Injection-moulding shops move steel moulds of up to 10 t between store, toolroom and presses. Cranes do not reach every aisle, and forklift trucks of that capacity are too big for them. The shops need a low, driverless, battery-powered transport vehicle that drives under a waiting mould, lifts it, carries it and sets it down.

Moulds wait on fixed stands, on flat steel pallets 1,900 mm wide; cranes also set moulds straight onto the vehicle. It must travel lengthways and sideways, and turn on the spot. It works indoors at 5 to 40 °C on level concrete, and oil and cooling water drip from the moulds. The battery must be exchangeable with a mould aboard. If the main supply fails, people must still be able to tow the vehicle and lower its load. ISO 3691-4 applies.

A small firm will build about 60 a year, each to one customer's order, so no order can pay for tooling of its own.

| Need | Target or limit |
|---|---|
| Payload, with pallet | 10,000 kg |
| Payload's centre off the middle, lengthways | up to 75 mm |
| Lift | 100 mm, in at most 25 s |
| Stand (given) | 1,800 mm between legs, pallet's underside 515 mm above the floor |
| Clearance at the stand | at least 25 mm driving under, 40 mm driving out |
| Turning circle, vehicle alone | at most 3.3 m |
| Speed, laden | at least 0.45 m/s |
| Steps in the floor | 3 mm |
| Duty on one charge | 8 h, with 12 trips of 150 m laden and 150 m empty |
| Empty mass | at most 3,000 kg |
| Cost to build | at most €75,000 |

## Design

**What 10 t asks of wheels and lift**

I allow 2,500 kg for the empty carrier, so laden it weighs 12,500 × 9.81 = 122.6 kN. Rolling over concrete with joints takes about 4 % of that, 4.9 kN. The lift raises the payload and about 6.5 kN of deck, 104.6 kN in all. With the payload 75 mm off centre and the lifting points 1,000 mm apart, the heavy end takes 52.3 + 98.1 × 0.075 = 59.7 kN.

The stand sets the height and the turning circle sets the length. At 1,600 mm wide, a 3.3 m circle allows about 2,880 mm; I take 2,500.

**Going sideways with 10 t aboard**

| Question | Chosen | Rejected, and why |
|---|---|---|
| Wheels | two steered drive wheels on the centreline, four twin castors | Four steered drives carry 30.7 kN each, over the 27 kN of a 250 × 130 tyre, and need two more sets of servos. Two fixed drive wheels cannot go sideways. |
| Floor steps | all six wheels sprung | On rigid wheels, a 3 mm step can lift a drive wheel clear. |
| Lift | four screw jacks | Four cylinders at 160 bar need only 49 mm bore, but also a pump, holding valves and flow division for off-centre loads. |
| Chassis | welded box beams | A 40 mm slab weighs 2.5 × 1.6 × 0.04 × 7,850 = 1,256 kg. With the deck plate (580 kg) and drive modules (about 410 kg) that is 2,250 kg before castors, lift, battery and skin. |
| Battery | out through the side | From above, the mould is in the way. |

**Keeping a sixth of the weight on each wheel**

Each wheel should carry 20.4 kN. A drive module hangs on a swing arm, pivoted 405 mm inboard of the steering axis. Two springs pull down its free end, 650 mm from the pivot. Each gives 235 N/mm × 25 mm = 5.9 kN, so the wheel sees 2 × 235 × (650/405)² = 1.2 kN/mm. It can drop 14 mm and rise 10. The bought castors have disc springs that give 1.7 kN/mm at the wheels.

Spherical bearings carry the arm. One pin locates it and the other lets it float, so the welded bay needs no shims.

**Driving and steering a loaded wheel**

- **Traction:** 4.9 kN shared by two wheels of 125 mm radius needs 306 N m each. A 6.4 N m servo through a 75:1 hub reducer gives 6.4 × 75 × 0.88 = 422 N m. At 3,000 rpm the wheel turns at 40 rpm, or 0.52 m/s. Grip needs a friction of 4.9/40.8 = 0.12.
- **Steering:** turning the wheel on the spot scrubs its 114 mm flat tread: 0.7 × 20.4 kN × 28.5 mm ≈ 410 N m. The 50:1 reducer is held to 120 N m; the 22-tooth pinion on a 110-tooth ring makes that 120 × 5 × 0.97 = 582 N m. At the 930 N m peak the teeth push 930/0.165/cos 20° = 6.0 kN, 41 mm from the reducer's face. Its taper rollers allow 6.6 kN at 59 mm.
- **Structure:** a crossed roller bearing, 173 kN static, joins wheel bracket and arm. Its seats are milled after welding.

Steering turns ±120°. The four motor cables lie on the arm's plate as a flat spiral, which winds and unwinds like a clock spring, so they do not twist.

**Lifting an off-centre pallet**

At each end a 2 kW servo drives two 50 kN jacks through a 10:1 gearbox and keyed shafts. The jacks have a 7:1 worm and a Tr40 × 7 screw, whose 3.5° lead locks itself at normal friction. On poor grease a line lifts 6.4 × 70 × 0.96 × 0.217 × 2π/0.007 ≈ 83.8 kN, against 59.7. The speed is 3,000/70 × 7 = 300 mm/min, or 5 mm/s.

Each jack shares one machined base with two guide sleeves, so screw and rods stand parallel whatever the welded seat does. The deck sits on rubber pads and floats 2.5 mm either way, so the guides do not bind.

**A deck that lands safely**

The deck is one levelled 30 mm plate without welds. Lowered, it stands on four 45 mm posts, which land on adjustable M24 bolts under the covers. A mould set down by crane therefore loads the frame mainly through the posts, and the jacks only through their soft pads. In a hard stop with the deck down, the rest bolts may reach about 550 MPa. Under a 10 t mould that is too close to the 640 of class 8.8, so they are of class 10.9, with 900. A ring of safety edges hangs below the rim and ends 10 mm over the covers, so a hand meets rubber before steel. The middle cover has no opening, which keeps drips out of the power bay.

**A frame around two wheel bays**

Two box beams leave the middle free for the drive modules. Laden and lifted, each beam bends by about 20.4 × 0.96 + 5.9 × 1.0 + 3.3 × 0.35 − 26 × 0.5 ≈ 14 kN m. At the battery opening I count only the 12 × 340 mm inner web, less two cable holes: 166 cm³, so about 84 MPa. Where castors, springs and jacks bear, the plate is 25 mm thick.

**Making 60 a year without tooling for each order**

| Pieces | Material | Process, and what it asks |
|---|---|---|
| Frame plates | S355 | laser-cut, welded; the covers' threads are drilled through the covers afterwards |
| Wheel brackets, arm plates | S355 | laser-cut, welded, then milled; 1 mm comes off the slewing bearing's seats; the arms' pivot seats are bored before welding |
| Deck plate | S355 | laser-cut from levelled plate, drilled, tapped |
| Skin, covers, corner housings | S235 | laser-cut, folded or rolled, powder coated; corners welded |
| Rims, pins, posts, sleeves, shafts | C45 | turned |
| Lift rods | hardened shaft steel | cut, tapped, ground |
| Ring gears, pinions | 42CrMo4 | turned, hobbed |
| Suspension springs | spring steel | coiled |
| Lamp housings | ASA | moulded with 1° draft; 600 a year in two lengths, the same for every order |
| Lenses; bus bars | acrylic; copper | laser-cut |

Motors, reducers, jacks, castors, tyres, bearings, drives and sensors are bought.

**Power, cables and stopping**

A 51.2 V, 200 Ah pack feeds six servo drives in the middle bay. Cables pass the inner webs in rubber bushes, and the four motor cables of each drive module end in one plug. There are no hoses.

Two corner scanners and ten radars watch the surroundings. A standby battery and key switch open the brakes for towing, and a spanner on the worms lowers the load.

**Building and servicing it**

1. Weld, drill and paint the frame.
2. Build the drive modules on the bench, lower them into the frame, and fit the castors from below.
3. Fit drives, cabinet, battery and cables.
4. Fit gearboxes, shafts and jacks, and set the rest bolts.
5. Fit corners, panels and lamps, close the covers, and screw on the deck.
6. Test with 11 t.

For a battery change, four screws free the door. The pack unplugs itself as it slides out.

**Check against the brief**

| Target | Verdict |
|---|---|
| 10,000 kg, 75 mm off centre | Lift: met, 59.7 of 83.8 kN. Deck and wheels: to be tested. |
| 100 mm in 25 s | Met: 102 mm in 20.4 s. The jacks have 104 mm between their stops, and the upper switch trips 2 mm before the end; with 100 mm it would trip at 98. Under load the rubber pads give away about 1 mm (29.9 kN on 134 cm², 2.2 MPa), which leaves 101. |
| Stand | Met. Width over buttons is about 1,625 mm, of 1,800 between the legs. Empty, the springs raise the deck from 465 to 476 mm, leaving 39 below the pallet, where 25 are asked. Lifted, about 49 remain, against 40. |
| Turning circle | Met, 2.97 m over the rear stop button, of 3.3 allowed. |
| Speed | Met, 0.52 m/s at rated motor speed, against 0.45. |
| 3 mm steps | Met on paper lengthways, but not sideways; to be tested. With the body held still, a castor takes 20.4 + 5.1 = 25.5 kN and a drive wheel 24. An off-centre load adds 1 to 2 kN to a drive wheel, 750 mm from the middle, and up to 2 × 1.7/1.2 × 808/750 ≈ 3 kN to a castor trailing at 808 mm. With 0.3 kN for the heavier carrier, a drive wheel takes 24 + 2 + 0.3 = 26.3 of 27 kN, and a castor 25.5 + 3 + 0.3 = 28.8 of 30. Going sideways, all castors trail 75 mm to one side. The one then 483 mm from the centreline at the heavy end gains 2.6 kN from that and 1.7 from the off-centre load: 25.5 + 4.3 + 0.3 = 30.1 of 30. Before release, I must work out how far the body gives way, or choose stronger castors. A 120 mm wide tyre carries only 25 kN, so the drive wheels are 130 mm wide: 25 × 130/120 = 27 kN. |
| 8 h duty | To be tested. Travel takes about 3.9 kWh, and the 480 W control supply at most 3.8, of 10.2. |
| 3,000 kg | Met, though the parts as drawn add up to roughly 2,700 kg, not the 2,500 allowed above; to be weighed. Each wheel then carries about 0.3 kN more. |
| Sideways, turn on the spot | The steering allows it, ±120°. Swinging the laden castors round: to be tested. |
| Battery exchange, towing, lowering | Provided for; to be tried. |
| 5 to 40 °C, drips | Not shown. The heat of the drives in the middle bay and of the converter in the right-hand beam's cabinet has to be worked out for 40 °C. Grip on an oily floor has to be measured: 0.12 for rolling, but (2 × 20.4 × 0.25 + 4.9)/40.8 = 0.37 to start with two castors against a 3 mm step. |
| ISO 3691-4 | To be tested, above all the sensor fields between a stand's legs. The performance levels of the safety functions are still to be worked out. |
| €75,000 | Not costed; that takes a priced parts list. Two drive modules instead of four, flat laser-cut plate, and bought jacks and castors serve it. |

Weak spots, of which the first stays open and I guard against the second:

- Parked on two bearers near its ends, 10 t may lower the deck's rim by 8 to 9 of its 10 mm. Either the deck plate gets thicker or the safety edge shallower, or the buyer rules such bearers out; I have no answer on that yet.
- Only the controller keeps the two lift lines in step. If it fails, the deck tilts under the mould, so the safety controller compares the two lift motors' encoders (multi-turn ones, since the worms may be wound by hand with the power off) and brakes both lines once they part by 2 mm. Running against each other at 5 mm/s and stopped within 0.2 s, they end 2 + 2 × 5 × 0.2 = 4 mm apart. Over the 1,000 mm between the lines, that tilts each 140 mm pad by 0.6 mm, which its 10 mm of rubber take. This watch is software, still to be written, and tried before the first lift with a load.

design.py (build123d, millimetres) builds the pieces and their assembly, and ends with product, the parts list, where each made piece names the folder of its shop programs. Its other words: bodies: what moves as one, the first standing still; joins: how the copies of a body hold; joints: a tree, each at 0 in the pose drawn; stops: copies that meet at the end of a range; couples: gears, screws, belts and cables; rolls: how it runs on the floor; springs: their two ends; cables: drawn only; order: each copy with the way it comes from, and how far; show: about six seconds of the product at work; along: threaded on before the wire is fixed; slings: cloth or cord fast to two bodies; carries: the load of its use; yearly: how many are made in a year; spec: the ratings, loads, sizes and flows of such a product; drives: what moves each axis; tools: tool points with their payload. Part 1 of 6:

FILE: design.py
"""Low-deck carrier for 10 t moulds: two steer-drive modules on swing arms, four sprung twin castors, a deck on four screw jacks."""
import math

from build123d import *


# ------------------------------------------------------------------------------------------------ sizes
# x runs across, y along, z up. Sizes are those of the front end (-y) and the right side (+x); the rear is the front, turned.

# Body
HALF_W, HALF_L, TOP, SKIRT_Z = 800, 1250, 400, 30
SKIN, BEND_R, SEAM = 3, 4, 2  # panel sheet, its inner bend radius, gap between panels
UNDER_SKIN = TOP - SKIN
BAND_Z, BAND_FLANGE = 219, 40  # lower edge and top flange of the yellow panels
SEAM_Y, SIDE_END = 752, 1090
SHORT_L = SIDE_END - SEAM_Y - SEAM / 2
SHORT_Y = SIDE_END - SHORT_L / 2
LONG_SCREWS, SHORT_SCREWS = (-720, -245, 245, 720), (-142, 142)
SKIRT_ROWS, BAND_ROW, FLANGE_ROW = (52, 183), 238, 25
BAND_SCREWS, SKIRT_SCREW = ((-245, 360), (380, 360), (380, 255)), (122, 128)  # those out of the rows: on the long panel, and on the charging skirt
END_FACE, BUMPER_TOP, BUMPER_T, BUMPER_FLANGE = 1235, 118, 4, 35
END_ROWS, STOP_SIDE_ROW, BUMPER_ROW = (150, 368), 280, 72
RAIL_Y, RAIL_HALF, RAIL_H, RAIL_T, RAIL_ARCH = 1137.5, 795, 32, 25, (25, 565, 16)
MID_COVER_SCREWS = [(375, 245), (745, 245)]  # in one quarter, as (x, -y)
END_COVER_SCREWS = [(375, 320), (375, 640), (375, 1050), (745, 830), (745, 1050)]
JACK_COVER_SCREWS = [(440, 289), (440, 698), (745, 320), (745, 640)]
JACK_COVER_X, JACK_COVER_Y = 400, 712  # seams between end cover and jack cover
COVER_HALF = HALF_W - BAND_FLANGE - SEAM
DOOR_W, DOOR_HEAD, DOOR_ROW, DOOR_POST, DOOR_RADAR = 524, 356, 335, 310, 480  # the battery's door in the left side, and the screws and radars beside it
DOOR_SKIRT_L = SEAM_Y - DOOR_W / 2 - 1.5 * SEAM
DOOR_SKIRT_Y = SEAM_Y - (SEAM + DOOR_SKIRT_L) / 2

# Corner housings: the scanner's on the right, the wide one with the controls on the left
WRAP_T, SHELF_T, CHEEK_T, BACK_T = 4, 5, 10, 8
SCAN_W, SCAN_R, DESK_W, DESK_R = 155, 45, 380, 20
HEAD_Z, GROOVE, CAP_T, CAP_BLEND = 255, (322, 370), 15, 12
CAP_Z, SONAR_X = TOP - CAP_T, -73
GROOVE_END, SCAN_GROOVE, DESK_GROOVE, GROOVE_DEEP, SILL_T = 70, 120, 24, 24, 10
DESK_NOTCH, GUARD_BEVEL = (312, 336, 14), (18, 30)
CORNER_BOLT_Z, SCAN_BOLTS, DESK_BOLTS = (140, 233), (40, 115), (110, 335)
CHEEK_HOLES = ((110, 152), (91, 346), (83, 76))  # cable ways
DESK_IN, DESK_TAB, DESK_SCREW_X = 36, 30, 16  # the desk panel stands back from the side
DESK_Z, DESK_BUTTONS, DESK_DISPLAY = 190, (74, 318), 198
MOUNT_T, MOUNT_D, MOUNT_GAP, MOUNT_EARS, LEVELLER_D, LEVELLER_L = 6, 110, 4, ((80, 45), (80, 225), (75, -45)), 10, 14  # the scanner stands on three screws: 1.5 deg either way

# Controls on the end panel and the far skirt
BIG_STOP, MODE_SELECTOR, MAIN_SWITCH = (-295, 283), (-295, 188), (100, 182)
DISPLAY, DISPLAY_SIZE, SMALL_DISPLAY_SIZE = (-108, 194), (166, 84), (100, 54)
HATCH, HATCH_SIZE, HATCH_T, HATCH_LAP = (100, 230), (172, 196), 2, 16
AERIAL, BEAM_SLOT, BEAM_SCREWS = (92, 362), (93, 80), 90
GUARD_RADARS, GUARD_RADAR_Z, SKIRT_RADARS, RADAR_WINDOW = (190, 93), 76, (-560, 400), (62, 24)  # flush, in the body's colour
SKIRT_BUTTON, SKIRT_SOCKET, SOCKET_HOLE, SOCKET_SCREWS = (12, 140), (-77, 140), 56, 72
BUTTON_HOLE = 22.3  # IEC 60947-5-1

# Light strips
LAMP_Z, LAMP_H, LONG_LAMP, SHORT_LAMP = sum(GROOVE) / 2, GROOVE[1] - GROOVE[0], 300, 80
SIDE_LAMP_Y, END_LAMP_X, CORNER_LAMP_Y, AMBER_Y, AMBER_L = 937, 182, 116, 55, 40
LAMP_PROUD, LAMP_RIM, LENS_T, LENS_H = 5, 3, 3, 38
LAMP_NECK, LAMP_BACK, LAMP_WALL, LAMP_SCREW_IN, LAMP_WAY = 12, 14, 2.5, 7, 16
BOARD_T, LED_BOARD_H, LED_BOARD_IN, LED_SCREW_IN = 1.6, 30, 17, 23

# Frame: two box beams between two end plates
PLATE, OUTER_T, PAD_T = 12, 10, 25
BELLY_Z = 33
FLOOR_Z, WEB_TOP = BELLY_Z + PLATE, UNDER_SKIN - PLATE
BAY_X, OUTER_X = 350, HALF_W - SKIN - OUTER_T  # inner faces of the inner and outer webs
BOX_X = BAY_X + PLATE
CROSS_Y, DIAPHRAGM_Y, END_Y = 270, 674, 1080  # inner faces
NOSE_Y = END_Y + PLATE
CORNER_D = HALF_L - NOSE_Y
NOSE_RIBS = (-360, 360, 612)
DOOR_HALF, DOOR_TOP = 234, 350  # side openings for battery and cabinet
GROMMET_HOLE, GROMMET_BORE = 40, 30
TRUNK, LOW_WAY, HOME_WAY, HIGH_WEB_WAY, LOW_WEB_WAY = (395, 345), (745, 140), (-130, 215), (170, 335), (180, 135)  # cable holes
POWER_WAY, SWERVE = (548, 345), 20
SWERVED_WAY = (POWER_WAY[0] - SWERVE, POWER_WAY[1])  # in the outer diaphragm: it holds the cables off the rest post
WEB_WAYS = [(s * y, z) for y, z in (HIGH_WEB_WAY, LOW_WEB_WAY) for s in (-1, 1)]
EYE, EYE_D, EYE_H = (715, 750), 50, 55  # sockets for M24 eyes, to lift or tow by
VENT_SIZE, VENT_X, VENT_PITCH, VENT_COUNT, VENT_ROWS = (70, 10), 225, 30, 7, (110, 265)  # the power bay breathes through its cross members
DRAIN_D, DRAINS = 20, ((315, 240), (400, 245))  # in one quarter

# Deck: one roller-levelled plate with no weld on it. Lowered, it stays 35 over the covers
DECK_X, DECK_Y, DECK_TOP, DECK_T = 640, 1000, 465, 30
DECK_UNDER = DECK_TOP - DECK_T
EDGE_TOP = DECK_TOP - 1  # the load never bears on the edge bars
DECK_HOLE, DECK_WELL, WELL_DEEP, WASHER_RISE = 25, 44, 20.5, 8  # the drill's cone stays 1 under each washer, which only keeps the deck from lifting off; the heads stay sunk when the pads give
CUSHION_SIZE, CUSHION_T, DECK_BOLT_Y, DECK_SLEEVE_D = (100, 140), 10, 48, 20  # the deck tilts and floats 2.5 either way on each jack's rubber pad
WASHER_D, WASHER_T = 35, 5  # DIN 6340, M12
DECK_EYES = (800, 1400)
EDGE_T, EDGE_NOTCH, EDGE_ARCH, EDGE_RETURN = 15, (-365, -152), (-64, 600, 443), 210
EDGE_ROW, EDGE_SCREWS, RETURN_SCREWS = 454, (-108, 250, 560), (-60, 60)
SIDE_BAR_Y, SIDE_BAR_L, SIDE_BAR_T, SIDE_BAR_SCREWS = 220, 1000, 25, (-440, -150, 150, 440)
SENSE_W, SENSE_H, SENSE_NOSE = 25, 25, 8  # safety edges form the lower half of the whole rim, and end 10 over the covers
EDGE_LEAD, LEAD_WAY = (-460, -920), 16
REST, REST_D, REST_L, REST_PLAY = (575, 640), 45, 200, 4  # four posts land under the covers, and never leave their holes
POST_SCREW, POST_THREAD = 20, 36  # lowered, the posts also hold the load against braking
REST_FOOT = 16  # the foot tapers, so a post that leans with the deck still bears near its bolt's axis
REST_BOLT, REST_BOLT_L, REST_HEAD, REST_NUT, REST_FLATS = 24, 60, 15, 21.5, 36  # ISO 4017 of class 10.9, and ISO 4032: each is set to its post once the frame is welded, with its head close over the nut

# All six wheels are sprung, so each keeps its sixth of the weight: 20 kN laden, as drawn. Empty, the body stands 10 higher
# Castors
CASTOR_X, CASTOR_Y, CASTOR_H, CASTOR_TRAIL = 558, 883, 285, 75
CASTOR_D, CASTOR_WIDE, CASTOR_CROWN, CASTOR_GAP, CASTOR_BOLTS = 200, 70, 150, 26, (160, 120)
CASTOR_PIVOT, CASTOR_STOP, CASTOR_SWING = (-156, 85), (-150, 185), (-2.7, 2)  # (y, z) and degrees: the wheels drop 11 and rise 8
STACK_D, STACK_BORE, STACK_AT, STACK_L = 80, 41, (-66, 112), 112.5  # 7 x 3 discs DIN 2093 A 80, 116.9 free: 51 kN, and 1.7 kN a mm at the wheels

# Drive modules
MODULE_Y, WHEEL_D, WHEEL_W, RIM_D, STEER_RANGE = 750, 250, 130, 216, 120
BAND_D, RIM_LIP = 226, 4  # the tyre's steel band, and the shoulder that it is pressed up to
BAND_GRIP = 0.08
AXLE_Z = WHEEL_D / 2
HUB_RATIO, HUB_D, HUB_FLANGE, RIM_PCD, HUB_PCD, HUB_SCREWS = 75, 150, 22, 176, 164, 8
LEG_X, LEG_T, LEG_R, LEG_HALF, GUSSET_Y, GUSSET = 74, 25, 100, 110, 96, 55
BASE_Z, BASE_T, BASE_X, BASE_HALF, EAR_R = 258, 25, 160, 125, 70
FACED, SPACER_SEAT, REDUCER_SEAT, REDUCER_SUNK, RING_SEAT = 1, 212, 144, 8, 322  # seats that are milled flat after welding
BASE_BORE, SPACER_T, SPACER_LIP, INNER_RING_THREAD, BASE_CLAMPS = 150, 5, 14, 18, (270, 110)
TROUGH_W, TROUGH_FLOOR, NOTCH_X, NOTCH_W = 30, 5, 106, 44  # the motor cables cross the tyre in a trough, and leave it beyond the wheel
GRIP_X, GRIP_L, GRIP_Z, GRIP_LANES = 90, 24, 8.5, (5.5, -8)
TRACTION_LEADS, STEERING_LEADS = (14, 8), (10, 7)  # power and feedback cables
TRACTION_DROPS, TRACTION_BEND = ((152, 178), (178, 188)), (28, 212)  # each traction cable drops at its own x, bends over the motor, and runs down its side from its own height
SLEW_D, SLEW_OD, SLEW_B, SLEW_PITCH, SLEW_PCI, SLEW_PCO, SLEW_N, SLEW_SINK = 160, 295, 35, 227.5, 184, 270, 12, 10.8  # crossed roller ring
SPACER_Z = BASE_Z + BASE_T - FACED
SLEW_Z = SPACER_Z + SPACER_T
STEER_M, RING_TEETH, PINION_TEETH, RING_FACE, RING_FLANGE, RING_PILOT, STEER_RATIO = 3, 110, 22, 30, 15, 250, 50
BACKLASH = 0.15  # taken off each wheel's teeth
PINION_Y, PINION_W = STEER_M * (RING_TEETH + PINION_TEETH) / 2, 32
RING_Z = SLEW_Z + SLEW_B - RING_FACE
PINION_Z = RING_Z - (PINION_W - RING_FACE) / 2
STEER_SIDE, STEER_BODY, STEER_BOX_L, STEER_FLANGE, STEER_PILOT, STEER_PILOT_L, STEER_PCD, STEER_SHAFT = 100, 96, 112, 10, 90, 12, 120, 32  # the reducer's output face
STEER_KEY, STEER_KEYWAY, PINION_HUB = (10, 3, 40), 3.3, (52, 12)  # DIN 6885 B 10 x 8 x 40: 100 MPa at the peak. The teeth stand 41 from the reducer's face: 6 kN at the peak
STOP_R, STOP_ANGLES, STOP_D, STOP_L = 215, (58, 122), 36, 73  # pins that the bracket's ear meets 4 deg past its range

# Suspension: each module rides on a swing arm. Places are (x, y) from the steering axis, or (y, z)
RING_TOP_Z = RING_Z + RING_FACE + RING_FLANGE
SPRUNG_Z, SPRUNG_T, SPRUNG_HALF, SPRUNG_Y, SPRUNG_CLAMPS = RING_TOP_Z - FACED, 25, 340, (-275, 230), (400, 360)
SPRUNG_TOP = SPRUNG_Z + SPRUNG_T
TONGUE, HOME_R, HOME_SIZE, HOME_SCREWS = (200, -310), 258, (66, 40, 40), (-26, -39)  # the plate's front end; under it a switch sees the bracket's ear, 13 away
# The four motor cables lie on the plate as a flat spiral, 0.9 to 1.3 m long, from a clamp on the plate to one on a table that turns with the wheel.
# Steering winds and unwinds it like a clock spring: they do not twist, and bend no tighter than 7.5 diameters at full lock
LOOP_TURN, LOOP_BULGE, LOOP_FAN = 420, 40, 0.7
CLAMP_Y, CLAMP_R, CLAMP_SIZE, CLAMP_SCREWS, CLAMP_LANES = 188, 78, (82, 24, 18), 68, (19, 4, -10, -22)
TABLE_D, TABLE_T, TABLE_NOTCH, TABLE_PCD, PILLAR_H = 246, 5, (-20, 26), 150, 55
PLUG_X, PLUG_SIZE, PLUG_SCREWS = 85, (80, 64, 22), 48  # the loop unplugs here, and the module with it
ARM_X, ARM_T, ARM_BOSS, PIVOT = 308, 25, 45, (405, 110)
ARM_EDGE = [(290, PIVOT[1] - ARM_BOSS), (100, 200), (-170, 290), (-170, SPRUNG_Z), (SPRUNG_Y[1] - 10, SPRUNG_Z), (280, 234)]  # over the traction motor, under the lift shaft
TIE_Y, TIE_Z, ARM_CLAMPS = 336, (80, 180), [(280, 110), (260, 200), (190, 290), (0, 290)]
BALL_D, BALL_OD, BALL_B, BALL_C, BALL_SPHERE = 25, 42, 20, 16, 35.5  # spherical plain bearing GE 25, ISO 12240-1
BALL_SEAT, BALL_SHOULDER, BALL_WAY = BALL_OD - 0.02, 3, 38  # M7
CLIP_T, CLIP_SLOT, CLIP_GROOVE, CLIP_LUG, CLIP_B, CLIP_GAP, CLIP_HOLE = 1.75, 1.85, 44.5, 5.9, 4.1, 7.1, 2.5  # DIN 472, 42 x 1.75
PIN_FLANGE, PIN_FLANGE_T, PIN_PILOT, PIN_PCD, PIN_FLOAT = 90, 14, 35, 66, 6  # one pin locates the arm, the other lets it float as the bay was welded
SPRING_X, SPRING_Y, SPRING_SLOT, SPRING_RECESS = 285, -245, (32, 48), 3
SPRING_WIRE, SPRING_OD, SPRING_COILS, SPRING_FITTED, SPRING_FREE = 16, 90, 7, 185, 210  # 5.9 kN each as drawn; the pair gives 1.2 kN a mm at the wheel
SHELF_Z, SHELF_END, BUMP_Z = 312, -190, 274  # the plate drops onto the shelves, and the mandrels' shoulders rise against them
SPRING_TOP = SHELF_Z - PAD_T + SPRING_RECESS
SPRING_Z = SPRING_TOP - SPRING_FITTED
MANDREL_D, MANDREL_NECK, MANDREL_THREAD, SEAT_T, SEAT_SPIGOT = 45, 28, 34, 12, 8

# Lift guides
ROD_D, ROD_PLAY, ROD_SEAT, ROD_THREAD, ROD_L = 40, 0.06, 5, 26, 360  # 40 e7
SLEEVE_D, SLEEVE_L, SLEEVE_PILOT, SLEEVE_FLANGE, SLEEVE_PCD = 58, 90, 6, 12, 74
BUSH_OD, BUSH_GRIP, BUSH_L = 44, 0.07, 40  # ISO 3547 wrapped bush in an H7 bore

# Lift: a bought screw jack and its two guides stand on one machined base
JACK_X, JACK_Y, JACK_Z, STROKE, LIFT_GUIDES = 470, 500, 215, 104, (-120, 155)
JACK_HALF, JACK_SPAN, JACK_H, JACK_PILOT, JACK_NECK, JACK_SPIGOT, JACK_TUBE = 72.5, (-72, 108), 116, 85, 70, 6, 65  # cubic screw jack, 50 kN
JACK_BOLTS, JACK_THREAD = [(x, y) for x in (-57.5, 57.5) for y in (-57, 93)], 22
WORM_RATIO, WORM_Y, WORM_Z, WORM_END = 7, 63, 58, 120
TR_D, TR_P = 40, 7  # Tr40 x 7, DIN 103
JACK_BASE_T, JACK_BASE_END, JACK_SHIM, JACK_SLIDE = 19, 46, 3, 45  # the jack slides onto its coupling
SEAT_Z = JACK_Z - JACK_BASE_T - JACK_SHIM
HEAD_W, HEAD_T, HEAD_END = 100, 15, 30
HEAD_PLATE_Z = DECK_UNDER - CUSHION_T - HEAD_T
LINE_Y, LINE_Z, LINE_D, LINE_END, SPIDER, COUPLING_D = JACK_Y - WORM_Y, JACK_Z + WORM_Z, 20, 30, 18, 55
KEY_W, KEY_L, KEY_DEEP, KEY_PROUD, KEY_IN = 6, 25, 3.5, 2.8, 16  # DIN 6885 A 6 x 6 x 25
LIFT_RATIO, GEARBOX_END, GEARBOX_CUBE, GEARBOX_BOLTS, GEARBOX_FLANGE = 10, 110, 116, (184, 110), 15
LINE_L = JACK_X - WORM_END - GEARBOX_END - 2 * SPIDER
ROD_END_Z, SWITCH_GAP, OVERRUN = HEAD_PLATE_Z + ROD_SEAT - ROD_L, 2, 2
LIMIT_Z = (ROD_END_Z + OVERRUN, ROD_END_Z + STROKE - OVERRUN)  # a guide rod's end passes each switch just before that stop

SERVO_130, SERVO_80 = (130, 110, 145, 8, 22, 55), (80, 70, 90, 6, 19, 35)
SERVO_130_L, STEER_MOTOR_L, SERVO_FLANGE = 215, 120, 12

# Electrics
DRIVES_X, DRIVE_SIZE, DRIVE_FEET, BAR_Y, DRIVE_PLUG_Y = (110, 190, 270), (66, 160, 120), 184, 64, 30
BAR_Z, BAR_SIZE, BAR_LUG_X = FLOOR_Z + DRIVE_SIZE[2] + 8, (660, 20, 5), 315
BAR_COVER_WALL, BAR_COVER_H, BAR_BARB = 1.5, 14, 0.5
RELEASE_PORT, RELEASE_PORT_L = (20, 92), 12  # each drive's terminal for opening its brake from outside: across and up
FUSE_AT, CONTACTOR_AT, BRANCH_FUSE_AT, FOOT_SCREWS = (424, 215), (528, 215), (477, 95), 84  # behind the front panel, clear of the deck
STANDBY_AT, STANDBY_SIZE = ((FUSE_AT[0] + CONTACTOR_AT[0]) / 2, FUSE_AT[1]), (168, 90, 95)  # behind the rear panel, on the outermost of the same threads
STANDBY_SCREWS = CONTACTOR_AT[0] - FUSE_AT[0] + FOOT_SCREWS
ISOLATOR_SIZE, ISOLATOR_POLES = (64, 60, 50), 32
BATTERY_X, BATTERY_SIZE, BATTERY_SCREWS = 575, (370, 450, 235), (300, 260)
DOCK_Z, DOCK_SIZE, DOCK_SCREWS, DOCK_BACK, DOCK_NOSE = 270, (100, 50), 124, 27, 15  # the pack plugs itself in as it slides home, and no lead hangs on it
DOCK_PIN_D, DOCK_PIN_IN, DOCK_POLES, DOCK_ROW = 10, 20, 60, 12  # its two power contacts
DOCK_L = DOCK_BACK + BATTERY_X - BATTERY_SIZE[0] / 2 - BOX_X + DOCK_NOSE
RUNNER, RUNNER_Y, RUNNER_L, RUNNER_X, RUNNER_SCREWS = (20, 30), 189, 410, 782, (60, 350)
SLIDE_SIZE, SLIDE_Z, SLIDE_SCREWS, SLIDE_THREAD, TRAY_Z = (26, 28), 62, (30, 205, 380), 11, 81
CABINET_X, CABINET_SIZE, CABINET_LIP, MOUNT_H, MOUNTS = 590, (220, 400, 300), 25, 20, (170, 320)
CABINET_Z, CABINET_WAY = FLOOR_Z + MOUNT_H, (370, 32)
DIN_L, DIN_SCREWS = 380, 360  # EN 60715 rail, 35 x 7.5
DIN_UNITS = {"Converter": -130, "Fused terminals": -65, "Network switch": -19, "Safety controller": 31, "Vehicle controller": 109}  # along the rail
IO_AT, IO_SCREWS, IO_PITCH, IO_COUNT, IO_OUT = (-140, 300), 350, 20, 16, 44
DRIVER_AT, DRIVER_SIZE, DRIVER_HOLES, STANDOFF_H, OUTLET_PITCH = (160, 290), (120, 80), (110, 70), 10, 18
GUIDE_SENSOR_Z, GUIDE_SENSOR_SCREWS, SOUNDER_AT = 60, 180, (260, 170)

# Threads and fits
PITCH = {3: 0.5, 4: 0.7, 5: 0.8, 6: 1, 8: 1.25, 10: 1.5, 12: 1.75, 16: 2, 20: 2.5, 24: 3}
CLEAR = {3: 3.4, 4: 4.5, 5: 5.5, 6: 6.6, 8: 9, 10: 11, 12: 13.5, 16: 17.5, 20: 22}
TAP_DRILL = {3: 2.5, 4: 3.3, 5: 4.2, 6: 5, 8: 6.8, 10: 8.5, 12: 10.2, 16: 14, 20: 17.5, 24: 21}
CAP_HEAD = {3: (5.5, 2.5), 4: (7, 3), 5: (8.5, 4), 6: (10, 5), 8: (13, 6), 10: (16, 8), 12: (18, 10), 16: (24, 14)}  # ISO 4762: head, key
BUTTON_HEAD = {3: (5.7, 2), 4: (7.6, 2.5), 5: (9.5, 3), 6: (10.5, 4)}  # ISO 7380
CLINCH_HOLE = 5.4  # for a self-clinching nut M4
SUNK_HEAD, SUNK_KEY = 2.24, {5: 3, 6: 4, 12: 8, 20: 12}  # ISO 10642
SUNK_D = {d: SUNK_HEAD * d for d in SUNK_KEY} | {20: 40.32}  # above M12 the standard's heads are smaller
SLIP = 0.05  # a pilot's clearance

# Turned outlines: (diameter, z) or (diameter, z, chamfer), from the bottom's inner edge outward, up, and back in
SLEEVE = [(BUSH_OD, -SLEEVE_PILOT, 1), (SLEEVE_D - SLIP, -SLEEVE_PILOT, 1), (SLEEVE_D - SLIP, 0), (90, 0, 0.5), (90, SLEEVE_FLANGE, 1), (SLEEVE_D, SLEEVE_FLANGE),
          (SLEEVE_D, SLEEVE_L, 1), (BUSH_OD, SLEEVE_L, 1)]
MANDREL_Z = SPRING_Z + SEAT_SPIGOT
MANDREL_L = SPRUNG_Z - MANDREL_Z
MANDREL = [(0, 0), (MANDREL_D, 0, 1), (MANDREL_D, BUMP_Z - MANDREL_Z, 0.5), (MANDREL_NECK, BUMP_Z - MANDREL_Z), (MANDREL_NECK, MANDREL_L, 1), (0, MANDREL_L)]
SPRING_BORE = SPRING_OD - 2 * SPRING_WIRE
SPRING_SEAT = [(CLEAR[16], -SEAT_T), (SPRING_OD - 2, -SEAT_T, 1), (SPRING_OD - 2, 0, 0.5), (SPRING_BORE - 1, 0), (SPRING_BORE - 1, SEAT_SPIGOT, 2), (CLEAR[16], SEAT_SPIGOT)]
BALL_MID, JOURNAL = BALL_SHOULDER + BALL_C / 2, BALL_D - 0.03  # g6
LOCATING_FACE, FLOATING_END = ARM_X + BALL_MID + BALL_B / 2 - BOX_X, ARM_X + BALL_MID - BALL_B / 2 - PIN_FLOAT - BOX_X
PIN_ROOT = [(PIN_PILOT, -PLATE - 4, 1), (PIN_PILOT, 0), (PIN_FLANGE - 2, 0, 0.5), (PIN_FLANGE - 2, PIN_FLANGE_T, 1), (0, PIN_FLANGE_T)]
LOCATING_END = LOCATING_FACE - BALL_B + 1
LOCATING_PIN = [(0, LOCATING_END), (JOURNAL, LOCATING_END, 1), (JOURNAL, LOCATING_FACE), (29, LOCATING_FACE, 0.3), (29, -PLATE - 4), *PIN_ROOT]
FLOATING_PIN = [(0, FLOATING_END), (JOURNAL, FLOATING_END, 1), (JOURNAL, -PLATE - 4), *PIN_ROOT]
RIM = [(HUB_D, -WHEEL_W / 2, 1), (RIM_D, -WHEEL_W / 2, 1), (RIM_D, WHEEL_W / 2), (BAND_D - 2, WHEEL_W / 2, 0.5), (BAND_D - 2, WHEEL_W / 2 + RIM_LIP, 0.5),
       (196, WHEEL_W / 2 + RIM_LIP, 1), (196, HUB_FLANGE), (HUB_D, HUB_FLANGE, 1)]
RIM_SINK, RIM_SINK_D = 29, 18
SPACER = [(140, -3, 0.5), (BASE_BORE - SLIP, -3, 0.5), (BASE_BORE - SLIP, 0), (208, 0, 0.5), (208, SPACER_T, 0.5), (SLEW_D - SLIP, SPACER_T),
          (SLEW_D - SLIP, SPACER_T + SPACER_LIP, 1), (140, SPACER_T + SPACER_LIP, 1)]
RING_OD, RING_TOP = STEER_M * (RING_TEETH + 2), RING_FACE + RING_FLANGE
RING = [(SLEW_OD, 0, 1), (RING_OD, 0), (RING_OD, RING_FACE), (318, RING_FACE), (318, RING_TOP, 1), (RING_PILOT - 3 * SLIP, RING_TOP), (RING_PILOT - 3 * SLIP, RING_TOP + 5, 1),
        (238, RING_TOP + 5, 1), (238, RING_FACE, 0.5), (SLEW_OD, RING_FACE)]
PINION_OD = STEER_M * (PINION_TEETH + 2)
PINION = [(STEER_SHAFT, -PINION_HUB[1], 0.5), (PINION_HUB[0], -PINION_HUB[1], 1), (PINION_HUB[0], 0), (PINION_OD, 0), (PINION_OD, PINION_W), (STEER_SHAFT, PINION_W, 0.5)]
RETAINER_D, RETAINER_T = 44, 8
STOP_PIN = [(0, 0), (STOP_D, 0, 1), (STOP_D, STOP_L, 0.5), (0, STOP_L)]
REST_POST = [(0, -REST_L), (REST_D, -REST_L, (REST_D - REST_FOOT) / 2), (REST_D, 0, 0.5), (0, 0)]
EYE_SHOULDER = EYE_H - SKIN - PLATE
EYE_SOCKET = [(TAP_DRILL[24], 0), (58, 0, 1), (58, EYE_SHOULDER, 0.5), (EYE_D - 0.6, EYE_SHOULDER), (EYE_D - 0.6, EYE_H, 1), (TAP_DRILL[24], EYE_H)]
LIFT_ROD = [(0, -ROD_L), (ROD_D - ROD_PLAY, -ROD_L, 2), (ROD_D - ROD_PLAY, 0, 1), (0, 0)]
LINE_SHAFT = [(0, -LINE_L / 2), (LINE_D, -LINE_L / 2, 1), (LINE_D, LINE_END + 2 - LINE_L / 2), (25, LINE_END + 2 - LINE_L / 2, 1)]
LINE_SHAFT += [(d, -z, *edge) for d, z, *edge in reversed(LINE_SHAFT)]


# ------------------------------------------------------------------------------------------------ features that many pieces share
CUT, LOW = Mode.SUBTRACT, (Align.CENTER, Align.CENTER, Align.MIN)
UP, DOWN, RIGHT, LEFT, FORE, AFT = (0, 0, 1), (0, 0, -1), (1, 0, 0), (-1, 0, 0), (0, -1, 0), (0, 1, 0)


def facing(point, way):
    """A place whose z points that way; its x lies level, and its y points up where it can."""
    return Plane(point, x_dir=RIGHT if way[2] else (-way[1], way[0], 0), z_dir=way).location


def grid(size, centre=(0, 0)):
    return [(centre[0] + i * size[0] / 2, centre[1] + j * size[1] / 2) for i in (-1, 1) for j in (-1, 1)]


def pair(pitch, centre=(0, 0)):
    return [(centre[0] + i * pitch / 2, centre[1]) for i in (-1, 1)]


def polar(radius, angle, centre=(0, 0)):
    return (centre[0] + radius * math.cos(math.radians(angle)), centre[1] + radius * math.sin(math.radians(angle)))


def ring(pcd, count, centre=(0, 0)):
    """A bolt circle whose holes straddle the axes."""
    return [polar(pcd / 2, 360 * (k + 0.5) / count, centre) for k in range(count)]


def swung(point, angle, centre):
    """Where a point stands once it has turned about the centre."""
    u, v = point[0] - centre[0], point[1] - centre[1]
    return polar(math.hypot(u, v), math.degrees(math.atan2(v, u)) + angle, centre)


def area(u0, u1, v0, v1, radius=0, mode=Mode.ADD):
    with Locations(((u0 + u1) / 2, (v0 + v1) / 2)):
        if radius:
            RectangleRounded(abs(u1 - u0), abs(v1 - v0), radius, mode=mode)
        else:
            Rectangle(abs(u1 - u0), abs(v1 - v0), mode=mode)


def window(u0, u1, v0, v1, radius=0):
    area(u0, u1, v0, v1, radius, CUT)


def holes(d, spots):
    with Locations(*spots):
        Circle(d / 2, mode=CUT)


def block(x0, x1, y0, y1, z0, z1, mode=Mode.ADD):
    with Locations(((x0 + x1) / 2, (y0 + y1) / 2, (z0 + z1) / 2)):
        Box(abs(x1 - x0), abs(y1 - y0), abs(z1 - z0), mode=mode)


def barrel(d, z0, z1, mode=Mode.ADD):
    with Locations((0, 0, (z0 + z1) / 2)):
        Cylinder(d / 2, abs(z1 - z0), mode=mode)


def bored(d, depth, places):
    with Locations(*places):
        barrel(d, -depth, 0, CUT)


def tapped(d, depth, places):
    """Blind threads, drilled three pitches deeper."""
    bored(d, depth, places)
    bored(TAP_DRILL[d], depth + 3 * PITCH[d], places)


def countersunk(d, depth, places):
    with Locations(*places):
        CounterSinkHole(CLEAR[d] / 2, SUNK_D[d] / 2, depth, 90)


def level(spots, z, way=UP):
    return [facing((u, v, z), way) for u, v in spots]


def outline(profile):
    """A turned outline as (radius, z), with its chamfers broken."""
    points, corners = [], [Vector(p[0] / 2, p[1]) for p in profile]
    for k, (corner, given) in enumerate(zip(corners, profile)):
        sides = (corners[k - 1], corners[(k + 1) % len(corners)])
        points += [corner + (side - corner).normalized() * given[2] for side in sides] if len(given) > 2 else [corner]
    return [(p.X, p.Y) for p in points]


def half_section(profile):
    with BuildSketch(Plane.XZ) as section:
        with BuildLine():
            Polyline(*outline(profile), close=True)
        make_face()
    return section.sketch


def folded(points, thickness, radius, plane):
    """The section of a folded sheet: one face runs through the points, the metal lies to their left. radius is the inner one."""
    line = [Vector(*p) for p in points]
    ways = [(b - a).normalized() for a, b in zip(line, line[1:])]
    normals = [Vector(-w.Y, w.X) for w in ways]
    other = [p + (m + n) * (thickness / (1 + m.dot(n))) for p, m, n in zip(line, [normals[0], *normals], [*normals, normals[-1]])]
    with BuildSketch(plane) as section:
        with BuildLine():
            Polyline(*line, *reversed(other), close=True)
        make_face()
        for k in range(1, len(line) - 1):
            outer, inner = (line[k], other[k]) if ways[k - 1].cross(ways[k]).Z > 0 else (other[k], line[k])
            fillet(section.vertices().sort_by_distance(outer)[0], radius + thickness)
            fillet(section.vertices().sort_by_distance(inner)[0], radius)
    return section.sketch


def teeth(module, count, tip_d):
    """An involute wheel of 20 deg, with a tooth on +x."""
    pitch_r, angle = module * count / 2, math.radians(20)
    base_r, root_r = pitch_r * math.cos(angle), pitch_r - 1.25 * module

    def half_tooth(r):
        rolled = math.acos(min(base_r / r, 1))
        return math.degrees(math.pi / 2 / count - BACKLASH / 2 / pitch_r + math.tan(angle) - angle - math.tan(rolled) + rolled)

    radii = [root_r + (tip_d / 2 - root_r) * k / 7 for k in range(8)]
    rise, fall = ([polar(r, side * half_tooth(r)) for r in radii] for side in (-1, 1))
    with BuildLine() as tooth:
        Spline(*rise)
        ThreePointArc(rise[-1], (tip_d / 2, 0), fall[-1])
        Spline(*reversed(fall))
        ThreePointArc(fall[0], polar(root_r, 180 / count), polar(root_r, 360 / count - half_tooth(root_r)))
    return Face(Wire([Rot(0, 0, 360 * k / count) * edge for k in range(count) for edge in tooth.edges()]))


def key_floor(z):
    """The floor of a key's seat, on the +y side of a shaft's end along z."""
    return Plane((0, LINE_D / 2 - KEY_DEEP, z), x_dir=UP, z_dir=AFT)


def key_seat(z):
    with BuildSketch(key_floor(z)) as seat:
        SlotOverall(KEY_L, KEY_W)
    return seat.sketch


def keyed(d, z0, z1, mode=Mode.ADD):
    """A bought shaft with its key, or the bore that takes it."""
    barrel(d, z0, z1, mode)
    block(-KEY_W / 2, KEY_W / 2, 0, d / 2 + (KEY_PROUD if mode == CUT else KEY_W - KEY_DEEP), z0, z1, mode)


# ------------------------------------------------------------------------------------------------ frame
# Upright plates are drawn as they stand: v is the height above the floor.
BOTH = (-1, 1)
SIDE_SCREWS_Y = [*LONG_SCREWS, *(s * SHORT_Y + y for s in BOTH for y in SHORT_SCREWS)]
SIDE_SPOTS = [*((y, z) for y in SIDE_SCREWS_Y for z in (*SKIRT_ROWS, BAND_ROW)), *BAND_SCREWS]
DOOR_SCREWS = [(y, z) for y in LONG_SCREWS[1:3] for z in (SKIRT_ROWS[0], DOOR_ROW)]
DOOR_SIDE_SPOTS = [*((y, z) for y, z in SIDE_SPOTS if abs(y) > DOOR_W / 2), *((s * DOOR_POST, z) for s in BOTH for z in (*SKIRT_ROWS, BAND_ROW))]
COVER_SCREWS = [(x, s * y) for s in BOTH for x, y in MID_COVER_SCREWS + END_COVER_SCREWS + JACK_COVER_SCREWS]
CORNER_BOLTS = [(x, z) for z in CORNER_BOLT_Z for x in (*(HALF_W - u for u in SCAN_BOLTS), *(u - HALF_W for u in DESK_BOLTS))]
DRIVE_SPOTS = [(s * x, 0) for s in (1, -1) for x in DRIVES_X]
DRIVE_SCREWS = [(x, s * DRIVE_FEET / 2) for x, _ in DRIVE_SPOTS for s in BOTH]
POWER_SCREWS = [spot for unit in (FUSE_AT, CONTACTOR_AT, BRANCH_FUSE_AT) for spot in pair(FOOT_SCREWS, unit)]
BAY_SCREWS = [*grid(MOUNTS, (CABINET_X, 0)), *((x - RUNNER_X, s * RUNNER_Y) for s in BOTH for x in RUNNER_SCREWS)]
PIVOTS = pair(2 * (MODULE_Y - PIVOT[0]), (0, PIVOT[1]))
RIB_WAY = (CORNER_D - CHEEK_HOLES[2][0], CHEEK_HOLES[2][1])
CROSS_WAYS = [(x, TRUNK[1]) for x in DRIVES_X[1:]]
NOSE_SCREWS = [*pair(IO_SCREWS, IO_AT), *pair(GUIDE_SENSOR_SCREWS, (0, GUIDE_SENSOR_Z)), *pair(FOOT_SCREWS, SOUNDER_AT)]
RAIL_SCREWS = (NOSE_RIBS[0], NOSE_RIBS[2])


def make_belly_plate():
    with BuildPart() as plate:
        with BuildSketch():
            Rectangle(2 * OUTER_X, 2 * (CROSS_Y + 2 * PLATE))
            holes(6, DRIVE_SCREWS)
            holes(DRAIN_D, [spot for x, y in DRAINS for spot in grid((2 * x, 2 * y))])
        extrude(amount=PLATE)
        countersunk(6, PLATE, level(BAY_SCREWS, 0, DOWN))
    return plate.part


def make_inner_web():
    with BuildPart() as web:
        with BuildSketch():
            area(-END_Y, END_Y, FLOOR_Z, WEB_TOP)
            holes(70, pair(2 * LINE_Y, (0, LINE_Z)))  # lift couplings
            holes(PIN_PILOT + 0.3, PIVOTS)
            holes(10, [spot for pivot in PIVOTS for spot in ring(PIN_PCD, 4, pivot)])
            holes(GROMMET_HOLE, WEB_WAYS)
            with Locations((0, DOCK_Z)):
                RectangleRounded(DOCK_SIZE[0] + 2, DOCK_SIZE[1] + 2, 5, mode=CUT)
            holes(5, pair(DOCK_SCREWS, (0, DOCK_Z)))
        extrude(amount=PLATE)
    return web.part


def make_outer_web():
    top = UNDER_SKIN - BEND_R - 1
    with BuildPart() as web:
        with BuildSketch():
            area(-END_Y, END_Y, BELLY_Z, top)
            window(-DOOR_HALF, DOOR_HALF, FLOOR_Z, DOOR_TOP, 5)
            for s in BOTH:
                window(s * (CROSS_Y + 30), s * (DIAPHRAGM_Y - 30), 70, SEAT_Z - PAD_T - 8, 10)  # for the pivot's screws and a radar
                window(s * (LINE_Y - 35), s * (DIAPHRAGM_Y - 30), JACK_Z + 20, DOOR_TOP, 20)  # a spanner reaches the worm, to wind the deck by hand
                window(s * (SHORT_Y - 122), s * (SHORT_Y + 104), 80, CASTOR_H - 60, 20)
                window(s * (SIDE_LAMP_Y - LONG_LAMP / 2), s * (END_Y + 20), GROOVE[0], GROOVE[1], 8)
            holes(6, sorted({*SIDE_SPOTS, *DOOR_SIDE_SPOTS, *DOOR_SCREWS, (SHORT_Y + SKIRT_SCREW[0], SKIRT_SCREW[1])}))
        extrude(amount=OUTER_T)
    return web.part


def make_cross_member():
    with BuildPart() as member:
        with BuildSketch():
            area(-BAY_X, BAY_X, FLOOR_Z, UNDER_SKIN)
            window(-70, 70, LINE_Z - 70, LINE_Z + 70, 8)  # the lift motor passes
            holes(10, grid(GEARBOX_BOLTS, (0, LINE_Z)))
            holes(GROMMET_HOLE, CROSS_WAYS)
            with Locations(*((s * VENT_X, z) for s in BOTH for z in VENT_ROWS)), GridLocations(VENT_PITCH, 0, VENT_COUNT, 1):
                SlotOverall(*VENT_SIZE, rotation=90, mode=CUT)
        extrude(amount=PLATE)
    return member.part


def diaphragm(switches, power_way):
    with BuildPart() as plate:
        with BuildSketch():
            area(0, OUTER_X - BOX_X, FLOOR_Z, WEB_TOP)
            holes(GROMMET_HOLE, [(x - BOX_X, z) for x, z in (TRUNK, LOW_WAY, power_way)])
            if switches:
                holes(12, [(JACK_X - BOX_X, z) for z in LIMIT_Z])  # M12 x 1
        extrude(amount=PLATE)
    return plate.part


def make_inner_diaphragm():
    return diaphragm(True, POWER_WAY)


def make_outer_diaphragm():
    return diaphragm(False, SWERVED_WAY)


def jack_openings():
    """The jack's four screws, and the slot along which its tube slides in, in a sketch."""
    holes(CLEAR[12], JACK_BOLTS)
    with Locations((JACK_SLIDE / 2, 0)):
        SlotCenterToCenter(JACK_SLIDE, JACK_TUBE + 7, mode=CUT)


def make_jack_seat():
    """It only carries: the rods pass it freely, so its tilt from welding binds nothing."""
    with BuildPart() as seat:
        with BuildSketch():
            area(BOX_X - JACK_X, OUTER_X - JACK_X, JACK_Y - DIAPHRAGM_Y, JACK_Y - CROSS_Y - PLATE)
            jack_openings()
            holes(ROD_D + 10, [(0, y) for y in LIFT_GUIDES])
            holes(REST_BOLT, [(REST[0] - JACK_X, JACK_Y - REST[1])])  # tapped for the rest bolt
        extrude(amount=PAD_T)
    return seat.part


def spring_shelf():
    """The plate as cut, drawn from the spring's axis."""
    with BuildPart() as shelf:
        with BuildSketch():
            area(SPRING_X - BAY_X, BAY_X - SPRING_X, MODULE_Y - END_Y - SPRING_Y, SHELF_END - SPRING_Y)
            SlotOverall(SPRING_SLOT[1], SPRING_SLOT[0], rotation=90, mode=CUT)
        extrude(amount=PAD_T)
    return shelf.part


def make_spring_shelf():
    with BuildPart() as shelf:
        add(spring_shelf())
        barrel(SPRING_OD + 2, 0, SPRING_RECESS, CUT)
    return shelf.part


def make_castor_pad():
    with BuildPart() as pad:
        with BuildSketch():
            area(BOX_X - CASTOR_X, OUTER_X - CASTOR_X, CASTOR_Y - END_Y, CASTOR_Y - DIAPHRAGM_Y - PLATE)
            holes(CLEAR[16], grid(CASTOR_BOLTS))
        extrude(amount=PAD_T)
    return pad.part


def make_end_plate():
    half, ease = HALF_W - SKIN, BEND_R + 1
    with BuildPart() as plate:
        with BuildSketch() as shape:
            area(-half, half, BELLY_Z, UNDER_SKIN)
            chamfer(shape.vertices().group_by(Axis.Y)[-1], ease)  # clears the side panels' bend
            for s in BOTH:
                window(s * (half - 6), s * (half + 6), LAMP_Z - 8, LAMP_Z + 8, 3)  # clears a light strip's screw
            holes(8, CORNER_BOLTS)
            holes(5, NOSE_SCREWS)
            holes(6, POWER_SCREWS)
            holes(3, grid(DRIVER_HOLES, DRIVER_AT))
            holes(GROMMET_HOLE, [*pair(2 * TRUNK[0], (0, TRUNK[1])), HOME_WAY, POWER_WAY])
        extrude(amount=PLATE)
    return plate.part


def make_nose_rib():
    face, tongue = END_FACE - SKIN - NOSE_Y, CORNER_D - BUMPER_T
    under = BUMPER_TOP - BUMPER_T - BEND_R - 2
    with BuildPart() as rib:
        with BuildSketch():
            Polygon((0, BELLY_Z), (tongue, BELLY_Z), (tongue, under), (CORNER_D - BUMPER_FLANGE - 5, under), (CORNER_D - BUMPER_FLANGE - 5, BUMPER_TOP + 5),
                    (face, BUMPER_TOP + 5), (face, UNDER_SKIN - BEND_R - 1), (face - BEND_R - 1, UNDER_SKIN), (0, UNDER_SKIN), align=None)
            window(22, face - 34, 135, 364, 15)  # cable way
            holes(GROMMET_HOLE, [RIB_WAY])
        extrude(amount=PLATE / 2, both=True)
        tapped(6, 14, [*(facing((face, z, 0), RIGHT) for z in (*END_ROWS, STOP_SIDE_ROW)), facing((tongue, BUMPER_ROW, 0), RIGHT)])
        tapped(6, 18, [facing((RAIL_Y - NOSE_Y, UNDER_SKIN, 0), AFT)])
    return rib.part


def make_top_plate():
    """Its threads are drilled through the covers and panels, once the frame is welded."""
    with BuildPart() as plate:
        with BuildSketch(), Locations((-BAY_X, 0)):
            area(BAY_X, OUTER_X, -END_Y, END_Y)
            window(400, 725, -DOOR_HALF, DOOR_HALF, 20)
            for s in BOTH:
                window(388, 725, s * (CROSS_Y + PLATE + 15), s * (DIAPHRAGM_Y - 5), 15)
                window(CASTOR_X - 120, CASTOR_X + 110, s * (CASTOR_Y - 95), s * (CASTOR_Y + 110), 20)
            holes(EYE_D, [(EYE[0], s * EYE[1]) for s in BOTH])
            holes(6, COVER_SCREWS + [(HALF_W - FLANGE_ROW, y) for y in SIDE_SCREWS_Y])
        extrude(amount=PLATE)
    return plate.part


def make_eye_socket():
    with BuildPart() as socket:
        revolve(half_section(EYE_SOCKET), Axis.Z)
        barrel(24, 0, EYE_H, CUT)  # M24 for a DIN 580 eye bolt
    return socket.part


# ------------------------------------------------------------------------------------------------ panels and covers
# Panels are drawn on their outer face (z = 0), with v the height above the floor.
def lamp_opening(length, centre):
    """The window and the two M3 holes of a light strip, in a sketch."""
    with Locations(centre):
        RectangleRounded(length - 2 * LAMP_NECK + 1, LENS_H + 3, 2)
        with Locations(*pair(length - 2 * LAMP_SCREW_IN)):
            Circle(1.5)


def display_opening(size, centre):
    with Locations(centre):
        RectangleRounded(size[0] - 23, size[1] - 11, 2)
        with Locations(*pair(size[0] - 10)):
            Circle(1.5)


def radar_opening(centre):
    with Locations(centre):
        SlotOverall(*RADAR_WINDOW)
        with Locations(*pair(BEAM_SCREWS)):
            Circle(CLEAR[4] / 2)


def flanged(u0, u1, low, top, flange, thickness=SKIN):
    """A panel with its top edge folded back."""
    section = folded([(0, low), (0, top), (-flange, top)], thickness, BEND_R, Plane((u1, 0, 0), x_dir=UP, z_dir=LEFT))
    extrude(section, u1 - u0, dir=LEFT)


def band_panel(length, screws, lamp=None, more=()):
    with BuildPart() as panel:
        flanged(-length / 2, length / 2, BAND_Z, TOP, BAND_FLANGE)
        bored(CLEAR[6], SKIN, level([*((u, BAND_ROW) for u in screws), *more], 0))
        bored(CLEAR[6], SKIN, [facing((u, TOP, -FLANGE_ROW), AFT) for u in screws])
        if lamp:
            with BuildSketch():
                lamp_opening(LONG_LAMP, (lamp, LAMP_Z))
            extrude(amount=-SKIN, mode=CUT)
    return panel.part


def make_long_panel():
    return band_panel(2 * SEAM_Y - SEAM, LONG_SCREWS, more=BAND_SCREWS)


def make_door_panel():
    """The left side's long panel arches over the battery's door"""
    with BuildPart() as panel:
        add(band_panel(2 * SEAM_Y - SEAM, LONG_SCREWS, more=[*pair(2 * DOOR_POST, (0, BAND_ROW)), *BAND_SCREWS[1:]]))
        with BuildSketch():
            area(-DOOR_W / 2 - SEAM, DOOR_W / 2 + SEAM, 0, DOOR_HEAD + SEAM, 6)
        extrude(amount=-SKIN, mode=CUT)
    return panel.part


def make_battery_door():
    """Four screws, and the pack's isolator and handles lie open; no cable hangs on it"""
    with BuildPart() as door:
        with BuildSketch():
            area(-DOOR_W / 2, DOOR_W / 2, SKIRT_Z, DOOR_HEAD, 4)
            holes(CLEAR[6], DOOR_SCREWS)
        extrude(amount=-SKIN)
    return door.part


def make_right_lamp_panel():
    return band_panel(SHORT_L, SHORT_SCREWS, SIDE_LAMP_Y - SHORT_Y)


def make_left_lamp_panel():
    with BuildPart() as panel:
        add(mirror(make_right_lamp_panel(), Plane.YZ, mode=Mode.PRIVATE))
    return panel.part


def skirt(length, screws, controls=False, radars=()):
    with BuildPart() as panel:
        with BuildSketch():
            area(-length / 2, length / 2, SKIRT_Z, BAND_Z - SEAM, 2)
            holes(CLEAR[6], [(u, z) for u in screws for z in SKIRT_ROWS])
            if controls:
                holes(BUTTON_HOLE, [SKIRT_BUTTON])
                holes(SOCKET_HOLE, [SKIRT_SOCKET])
                holes(CLINCH_HOLE, ring(SOCKET_SCREWS, 4, SKIRT_SOCKET))
                holes(CLEAR[6], [SKIRT_SCREW])
        extrude(amount=-SKIN)
        for u in radars:
            with BuildSketch():
                radar_opening((u, LOW_WAY[1]))
            extrude(amount=-SKIN, mode=CUT)
    return panel.part

def make_long_skirt():
    return skirt(2 * SEAM_Y - SEAM, LONG_SCREWS, radars=SKIRT_RADARS)


def make_door_skirt():
    return skirt(DOOR_SKIRT_L, [y - DOOR_SKIRT_Y for y in (DOOR_POST, LONG_SCREWS[-1])], radars=[DOOR_RADAR - DOOR_SKIRT_Y])


def make_short_skirt():
    return skirt(SHORT_L, SHORT_SCREWS)


def make_charging_skirt():
    return skirt(SHORT_L, SHORT_SCREWS, True)


END_LEFT, END_RIGHT = DESK_W - HALF_W + SEAM / 2, HALF_W - SCAN_W - SEAM / 2
HATCH_SCREWS = grid((HATCH_SIZE[0] - HATCH_LAP, HATCH_SIZE[1] - HATCH_LAP), HATCH)
END_SCREWS = [*((x, z) for x in NOSE_RIBS for z in END_ROWS), (NOSE_RIBS[0], STOP_SIDE_ROW)]


def make_end_panel():
    with BuildPart() as panel:
        flanged(END_LEFT, END_RIGHT, BUMPER_TOP + SEAM, TOP, END_FACE - NOSE_Y)
        with BuildSketch():
            display_opening(DISPLAY_SIZE, DISPLAY)
            with Locations(HATCH):
                RectangleRounded(HATCH_SIZE[0] - 2 * HATCH_LAP, HATCH_SIZE[1] - 2 * HATCH_LAP, 6)
        extrude(amount=-SKIN, mode=CUT)
        bored(BUTTON_HOLE, SKIN, level([BIG_STOP, MODE_SELECTOR], 0))
        bored(12, SKIN, level([AERIAL], 0))  # M12 x 1
        bored(CLINCH_HOLE, SKIN, level(HATCH_SCREWS, 0))
        bored(CLEAR[6], SKIN, level(END_SCREWS, 0))
        bored(CLEAR[6], SKIN, [facing((x, TOP, RAIL_Y - END_FACE), AFT) for x in RAIL_SCREWS])
    return panel.part


def make_hatch():
    with BuildPart() as hatch:
        with BuildSketch(), Locations((-HATCH[0], -HATCH[1])):
            with Locations(HATCH):
                RectangleRounded(*HATCH_SIZE, 4)
            holes(CLEAR[4], HATCH_SCREWS)
            holes(BUTTON_HOLE, [MAIN_SWITCH])
        extrude(amount=HATCH_T)
    return hatch.part


def make_bumper():
    with BuildPart() as bumper:
        flanged(END_LEFT, END_RIGHT, SKIRT_Z, BUMPER_TOP, BUMPER_FLANGE, BUMPER_T)
        with BuildSketch():
            radar_opening(BEAM_SLOT)
        extrude(amount=-BUMPER_T, mode=CUT)
        bored(CLEAR[6], BUMPER_T, level([(x, BUMPER_ROW) for x in NOSE_RIBS], 0))
    return bumper.part


def make_end_rail():
    with BuildPart() as rail:
        with BuildSketch() as shape:
            area(-RAIL_HALF, RAIL_HALF, 0, RAIL_H)
            fillet(shape.vertices().group_by(Axis.Y)[-1], 4)
            window(RAIL_ARCH[0], RAIL_ARCH[1], -RAIL_H, RAIL_ARCH[2], 6)
        extrude(amount=RAIL_T / 2, both=True)
        countersunk(6, RAIL_H, [facing((x, RAIL_H, 0), AFT) for x in RAIL_SCREWS])
    return rail.part


END_COVER_SPOTS = [(s * x, -y) for s in BOTH for x, y in END_COVER_SCREWS]
JACK_COVER_SPOTS = [(x, -y) for x, y in JACK_COVER_SCREWS]
MID_COVER_SPOTS = [spot for x, y in MID_COVER_SCREWS for spot in grid((2 * x, 2 * y))]
COVER_START = CROSS_Y + (PLATE + SEAM) / 2


def make_end_cover():
    """Over the drive module and two castors; it lifts off between the jacks."""
    with BuildPart() as cover:
        with BuildSketch(), Locations((0, MODULE_Y)):
            area(-COVER_HALF, COVER_HALF, -SIDE_END, -JACK_COVER_Y - SEAM / 2, 2)
            area(SEAM / 2 - JACK_COVER_X, JACK_COVER_X - SEAM / 2, -SIDE_END, -COVER_START, 2)
            holes(LEAD_WAY, [EDGE_LEAD])
            holes(EYE_D + 4, pair(2 * EYE[0], (0, -EYE[1])))
            holes(CLEAR[6], END_COVER_SPOTS)
        extrude(amount=SKIN)
    return cover.part


def make_jack_cover():
    """It closes round bellows, rods and rest post, so that no hand reaches the lift's shafts or its lower stop"""
    with BuildPart() as cover:
        with BuildSketch(), Locations((-JACK_X, JACK_Y)):
            area(JACK_COVER_X + SEAM / 2, COVER_HALF, SEAM / 2 - JACK_COVER_Y, -COVER_START, 2)
            holes(REST_D + 2 * REST_PLAY, [(REST[0], -REST[1])])
            holes(110, [(JACK_X, -JACK_Y)])
            holes(ROD_D + 6, [(JACK_X, y - JACK_Y) for y in LIFT_GUIDES])
            holes(CLEAR[6], JACK_COVER_SPOTS)
        extrude(amount=SKIN)
    return cover.part


def make_middle_cover():
    """It has no opening: what drips from a mould stays out of the power bay."""
    with BuildPart() as cover:
        with BuildSketch():
            RectangleRounded(2 * COVER_HALF, 2 * CROSS_Y + PLATE - SEAM, 2)
            holes(CLEAR[6], MID_COVER_SPOTS)
        extrude(amount=SKIN)
    return cover.part


# ------------------------------------------------------------------------------------------------ corner housings
# Drawn from the body's corner: y runs back from the end face, x inward for the desk (hand 1) and outward for the scanner (hand -1).
def corner_path(hand, across, along, inset=0):
    path = [(hand * inset, along), (hand * inset, inset), (hand * across, inset)]
    return path[::hand]


def corner_wrap(hand, width, radius, low, high):
    extrude(folded(corner_path(hand, width, CORNER_D), WRAP_T, radius - WRAP_T, Plane.XY.offset(low)), high - low, dir=UP)


def corner_head(hand, width, radius, groove):
    with BuildPart() as head:
        corner_wrap(hand, width, radius, HEAD_Z, CAP_Z)
        block(-hand, hand * groove, -1, GROOVE_END, GROOVE[0] - SILL_T, GROOVE[1], CUT)
        with BuildSketch(Plane.YZ):
            lamp_opening(SHORT_LAMP, (CORNER_LAMP_Y, LAMP_Z))
        extrude(amount=hand * WRAP_T, mode=CUT)
        if hand > 0:
            with BuildSketch(Plane.XZ):
                lamp_opening(LONG_LAMP, (END_LAMP_X, LAMP_Z))
                area(*DESK_NOTCH[:2], HEAD_Z - DESK_NOTCH[2], HEAD_Z + DESK_NOTCH[2], 5)
            extrude(amount=-WRAP_T, mode=CUT)
    return head.part


def make_scanner_head():
    return corner_head(-1, SCAN_W, SCAN_R, SCAN_GROOVE)


def make_desk_head():
    return corner_head(1, DESK_W, DESK_R, DESK_GROOVE)


def make_scanner_guard():
    with BuildPart() as guard:
        corner_wrap(-1, SCAN_W, SCAN_R, SKIRT_Z, BUMPER_TOP)
    return guard.part


def make_desk_guard():
    with BuildPart() as guard:
        corner_wrap(1, DESK_W, DESK_R, SKIRT_Z, BUMPER_TOP)
        with BuildSketch(Plane.XZ), Locations((DESK_W, BUMPER_TOP)):  # the seam opens towards the top
            Polygon((0, 0), (-GUARD_BEVEL[0], 0), (0, -GUARD_BEVEL[1]), align=None)
        extrude(amount=-WRAP_T, mode=CUT)
        for face, u, inward in zip((Plane.XZ, Plane.YZ), GUARD_RADARS, (-WRAP_T, WRAP_T)):
            with BuildSketch(face):
                radar_opening((u, GUARD_RADAR_Z))
            extrude(amount=inward, mode=CUT)
    return guard.part


def corner_cap(hand, width, radius, blend=0):
    """The lid of a corner housing; its outer edge is rounded over, and the desk's inner end too."""
    with BuildPart() as cap:
        with BuildSketch() as shape:
            area(0, hand * width, 0, CORNER_D)
            fillet(shape.vertices().sort_by_distance((0, 0, 0))[0], radius)
        extrude(amount=CAP_T)
        if blend:
            rim = cap.edges().group_by(Axis.Z)[-1]
            fillet([edge for edge in rim if edge.center().Y < CORNER_D - 1 and edge.center().X > 1 - width], blend)
    return cap.part


def make_scanner_cap():
    return corner_cap(-1, SCAN_W, SCAN_R, CAP_BLEND)


def make_desk_cap():
    return corner_cap(1, DESK_W, DESK_R, CAP_BLEND)


SCANNER_AT, SCANNER_D, SCANNER_SCREWS = (-73, 76), 132, (56, 56)
SCANNER_Z, LEVELLERS = BUMPER_TOP + MOUNT_GAP + MOUNT_T, [polar(*ear) for ear in MOUNT_EARS]


def corner_shelf(hand, width, radius, screws=()):
    with BuildPart() as shelf:
        with BuildSketch() as shape:
            area(hand * WRAP_T, hand * (width - CHEEK_T), WRAP_T, CORNER_D - BACK_T)
            fillet(shape.vertices().sort_by_distance((0, 0, 0))[0], radius - WRAP_T)
            if screws:
                holes(5, screws)
        extrude(amount=SHELF_T)
    return shelf.part


def make_scanner_shelf():
    return corner_shelf(-1, SCAN_W, SCAN_R)


def make_scanner_floor():
    return corner_shelf(-1, SCAN_W, SCAN_R, [polar(*ear, SCANNER_AT) for ear in MOUNT_EARS])


def make_scanner_mount():
    """The scanner is screwed to it on the bench. Three hollow screws level it, and three M5 through them, from above, hold it; it comes out sideways"""
    with BuildPart() as mount:
        with BuildSketch():
            Circle(MOUNT_D / 2)
            for ear in LEVELLERS:
                SlotCenterPoint((ear[0] / 2, ear[1] / 2), ear, 2 * LEVELLER_D)
            holes(LEVELLER_D, LEVELLERS)  # M10 x 1
        extrude(amount=MOUNT_T)
        countersunk(5, MOUNT_T, level(grid(SCANNER_SCREWS), 0, DOWN))
    return mount.part


def make_desk_shelf():
    return corner_shelf(1, DESK_W, DESK_R)
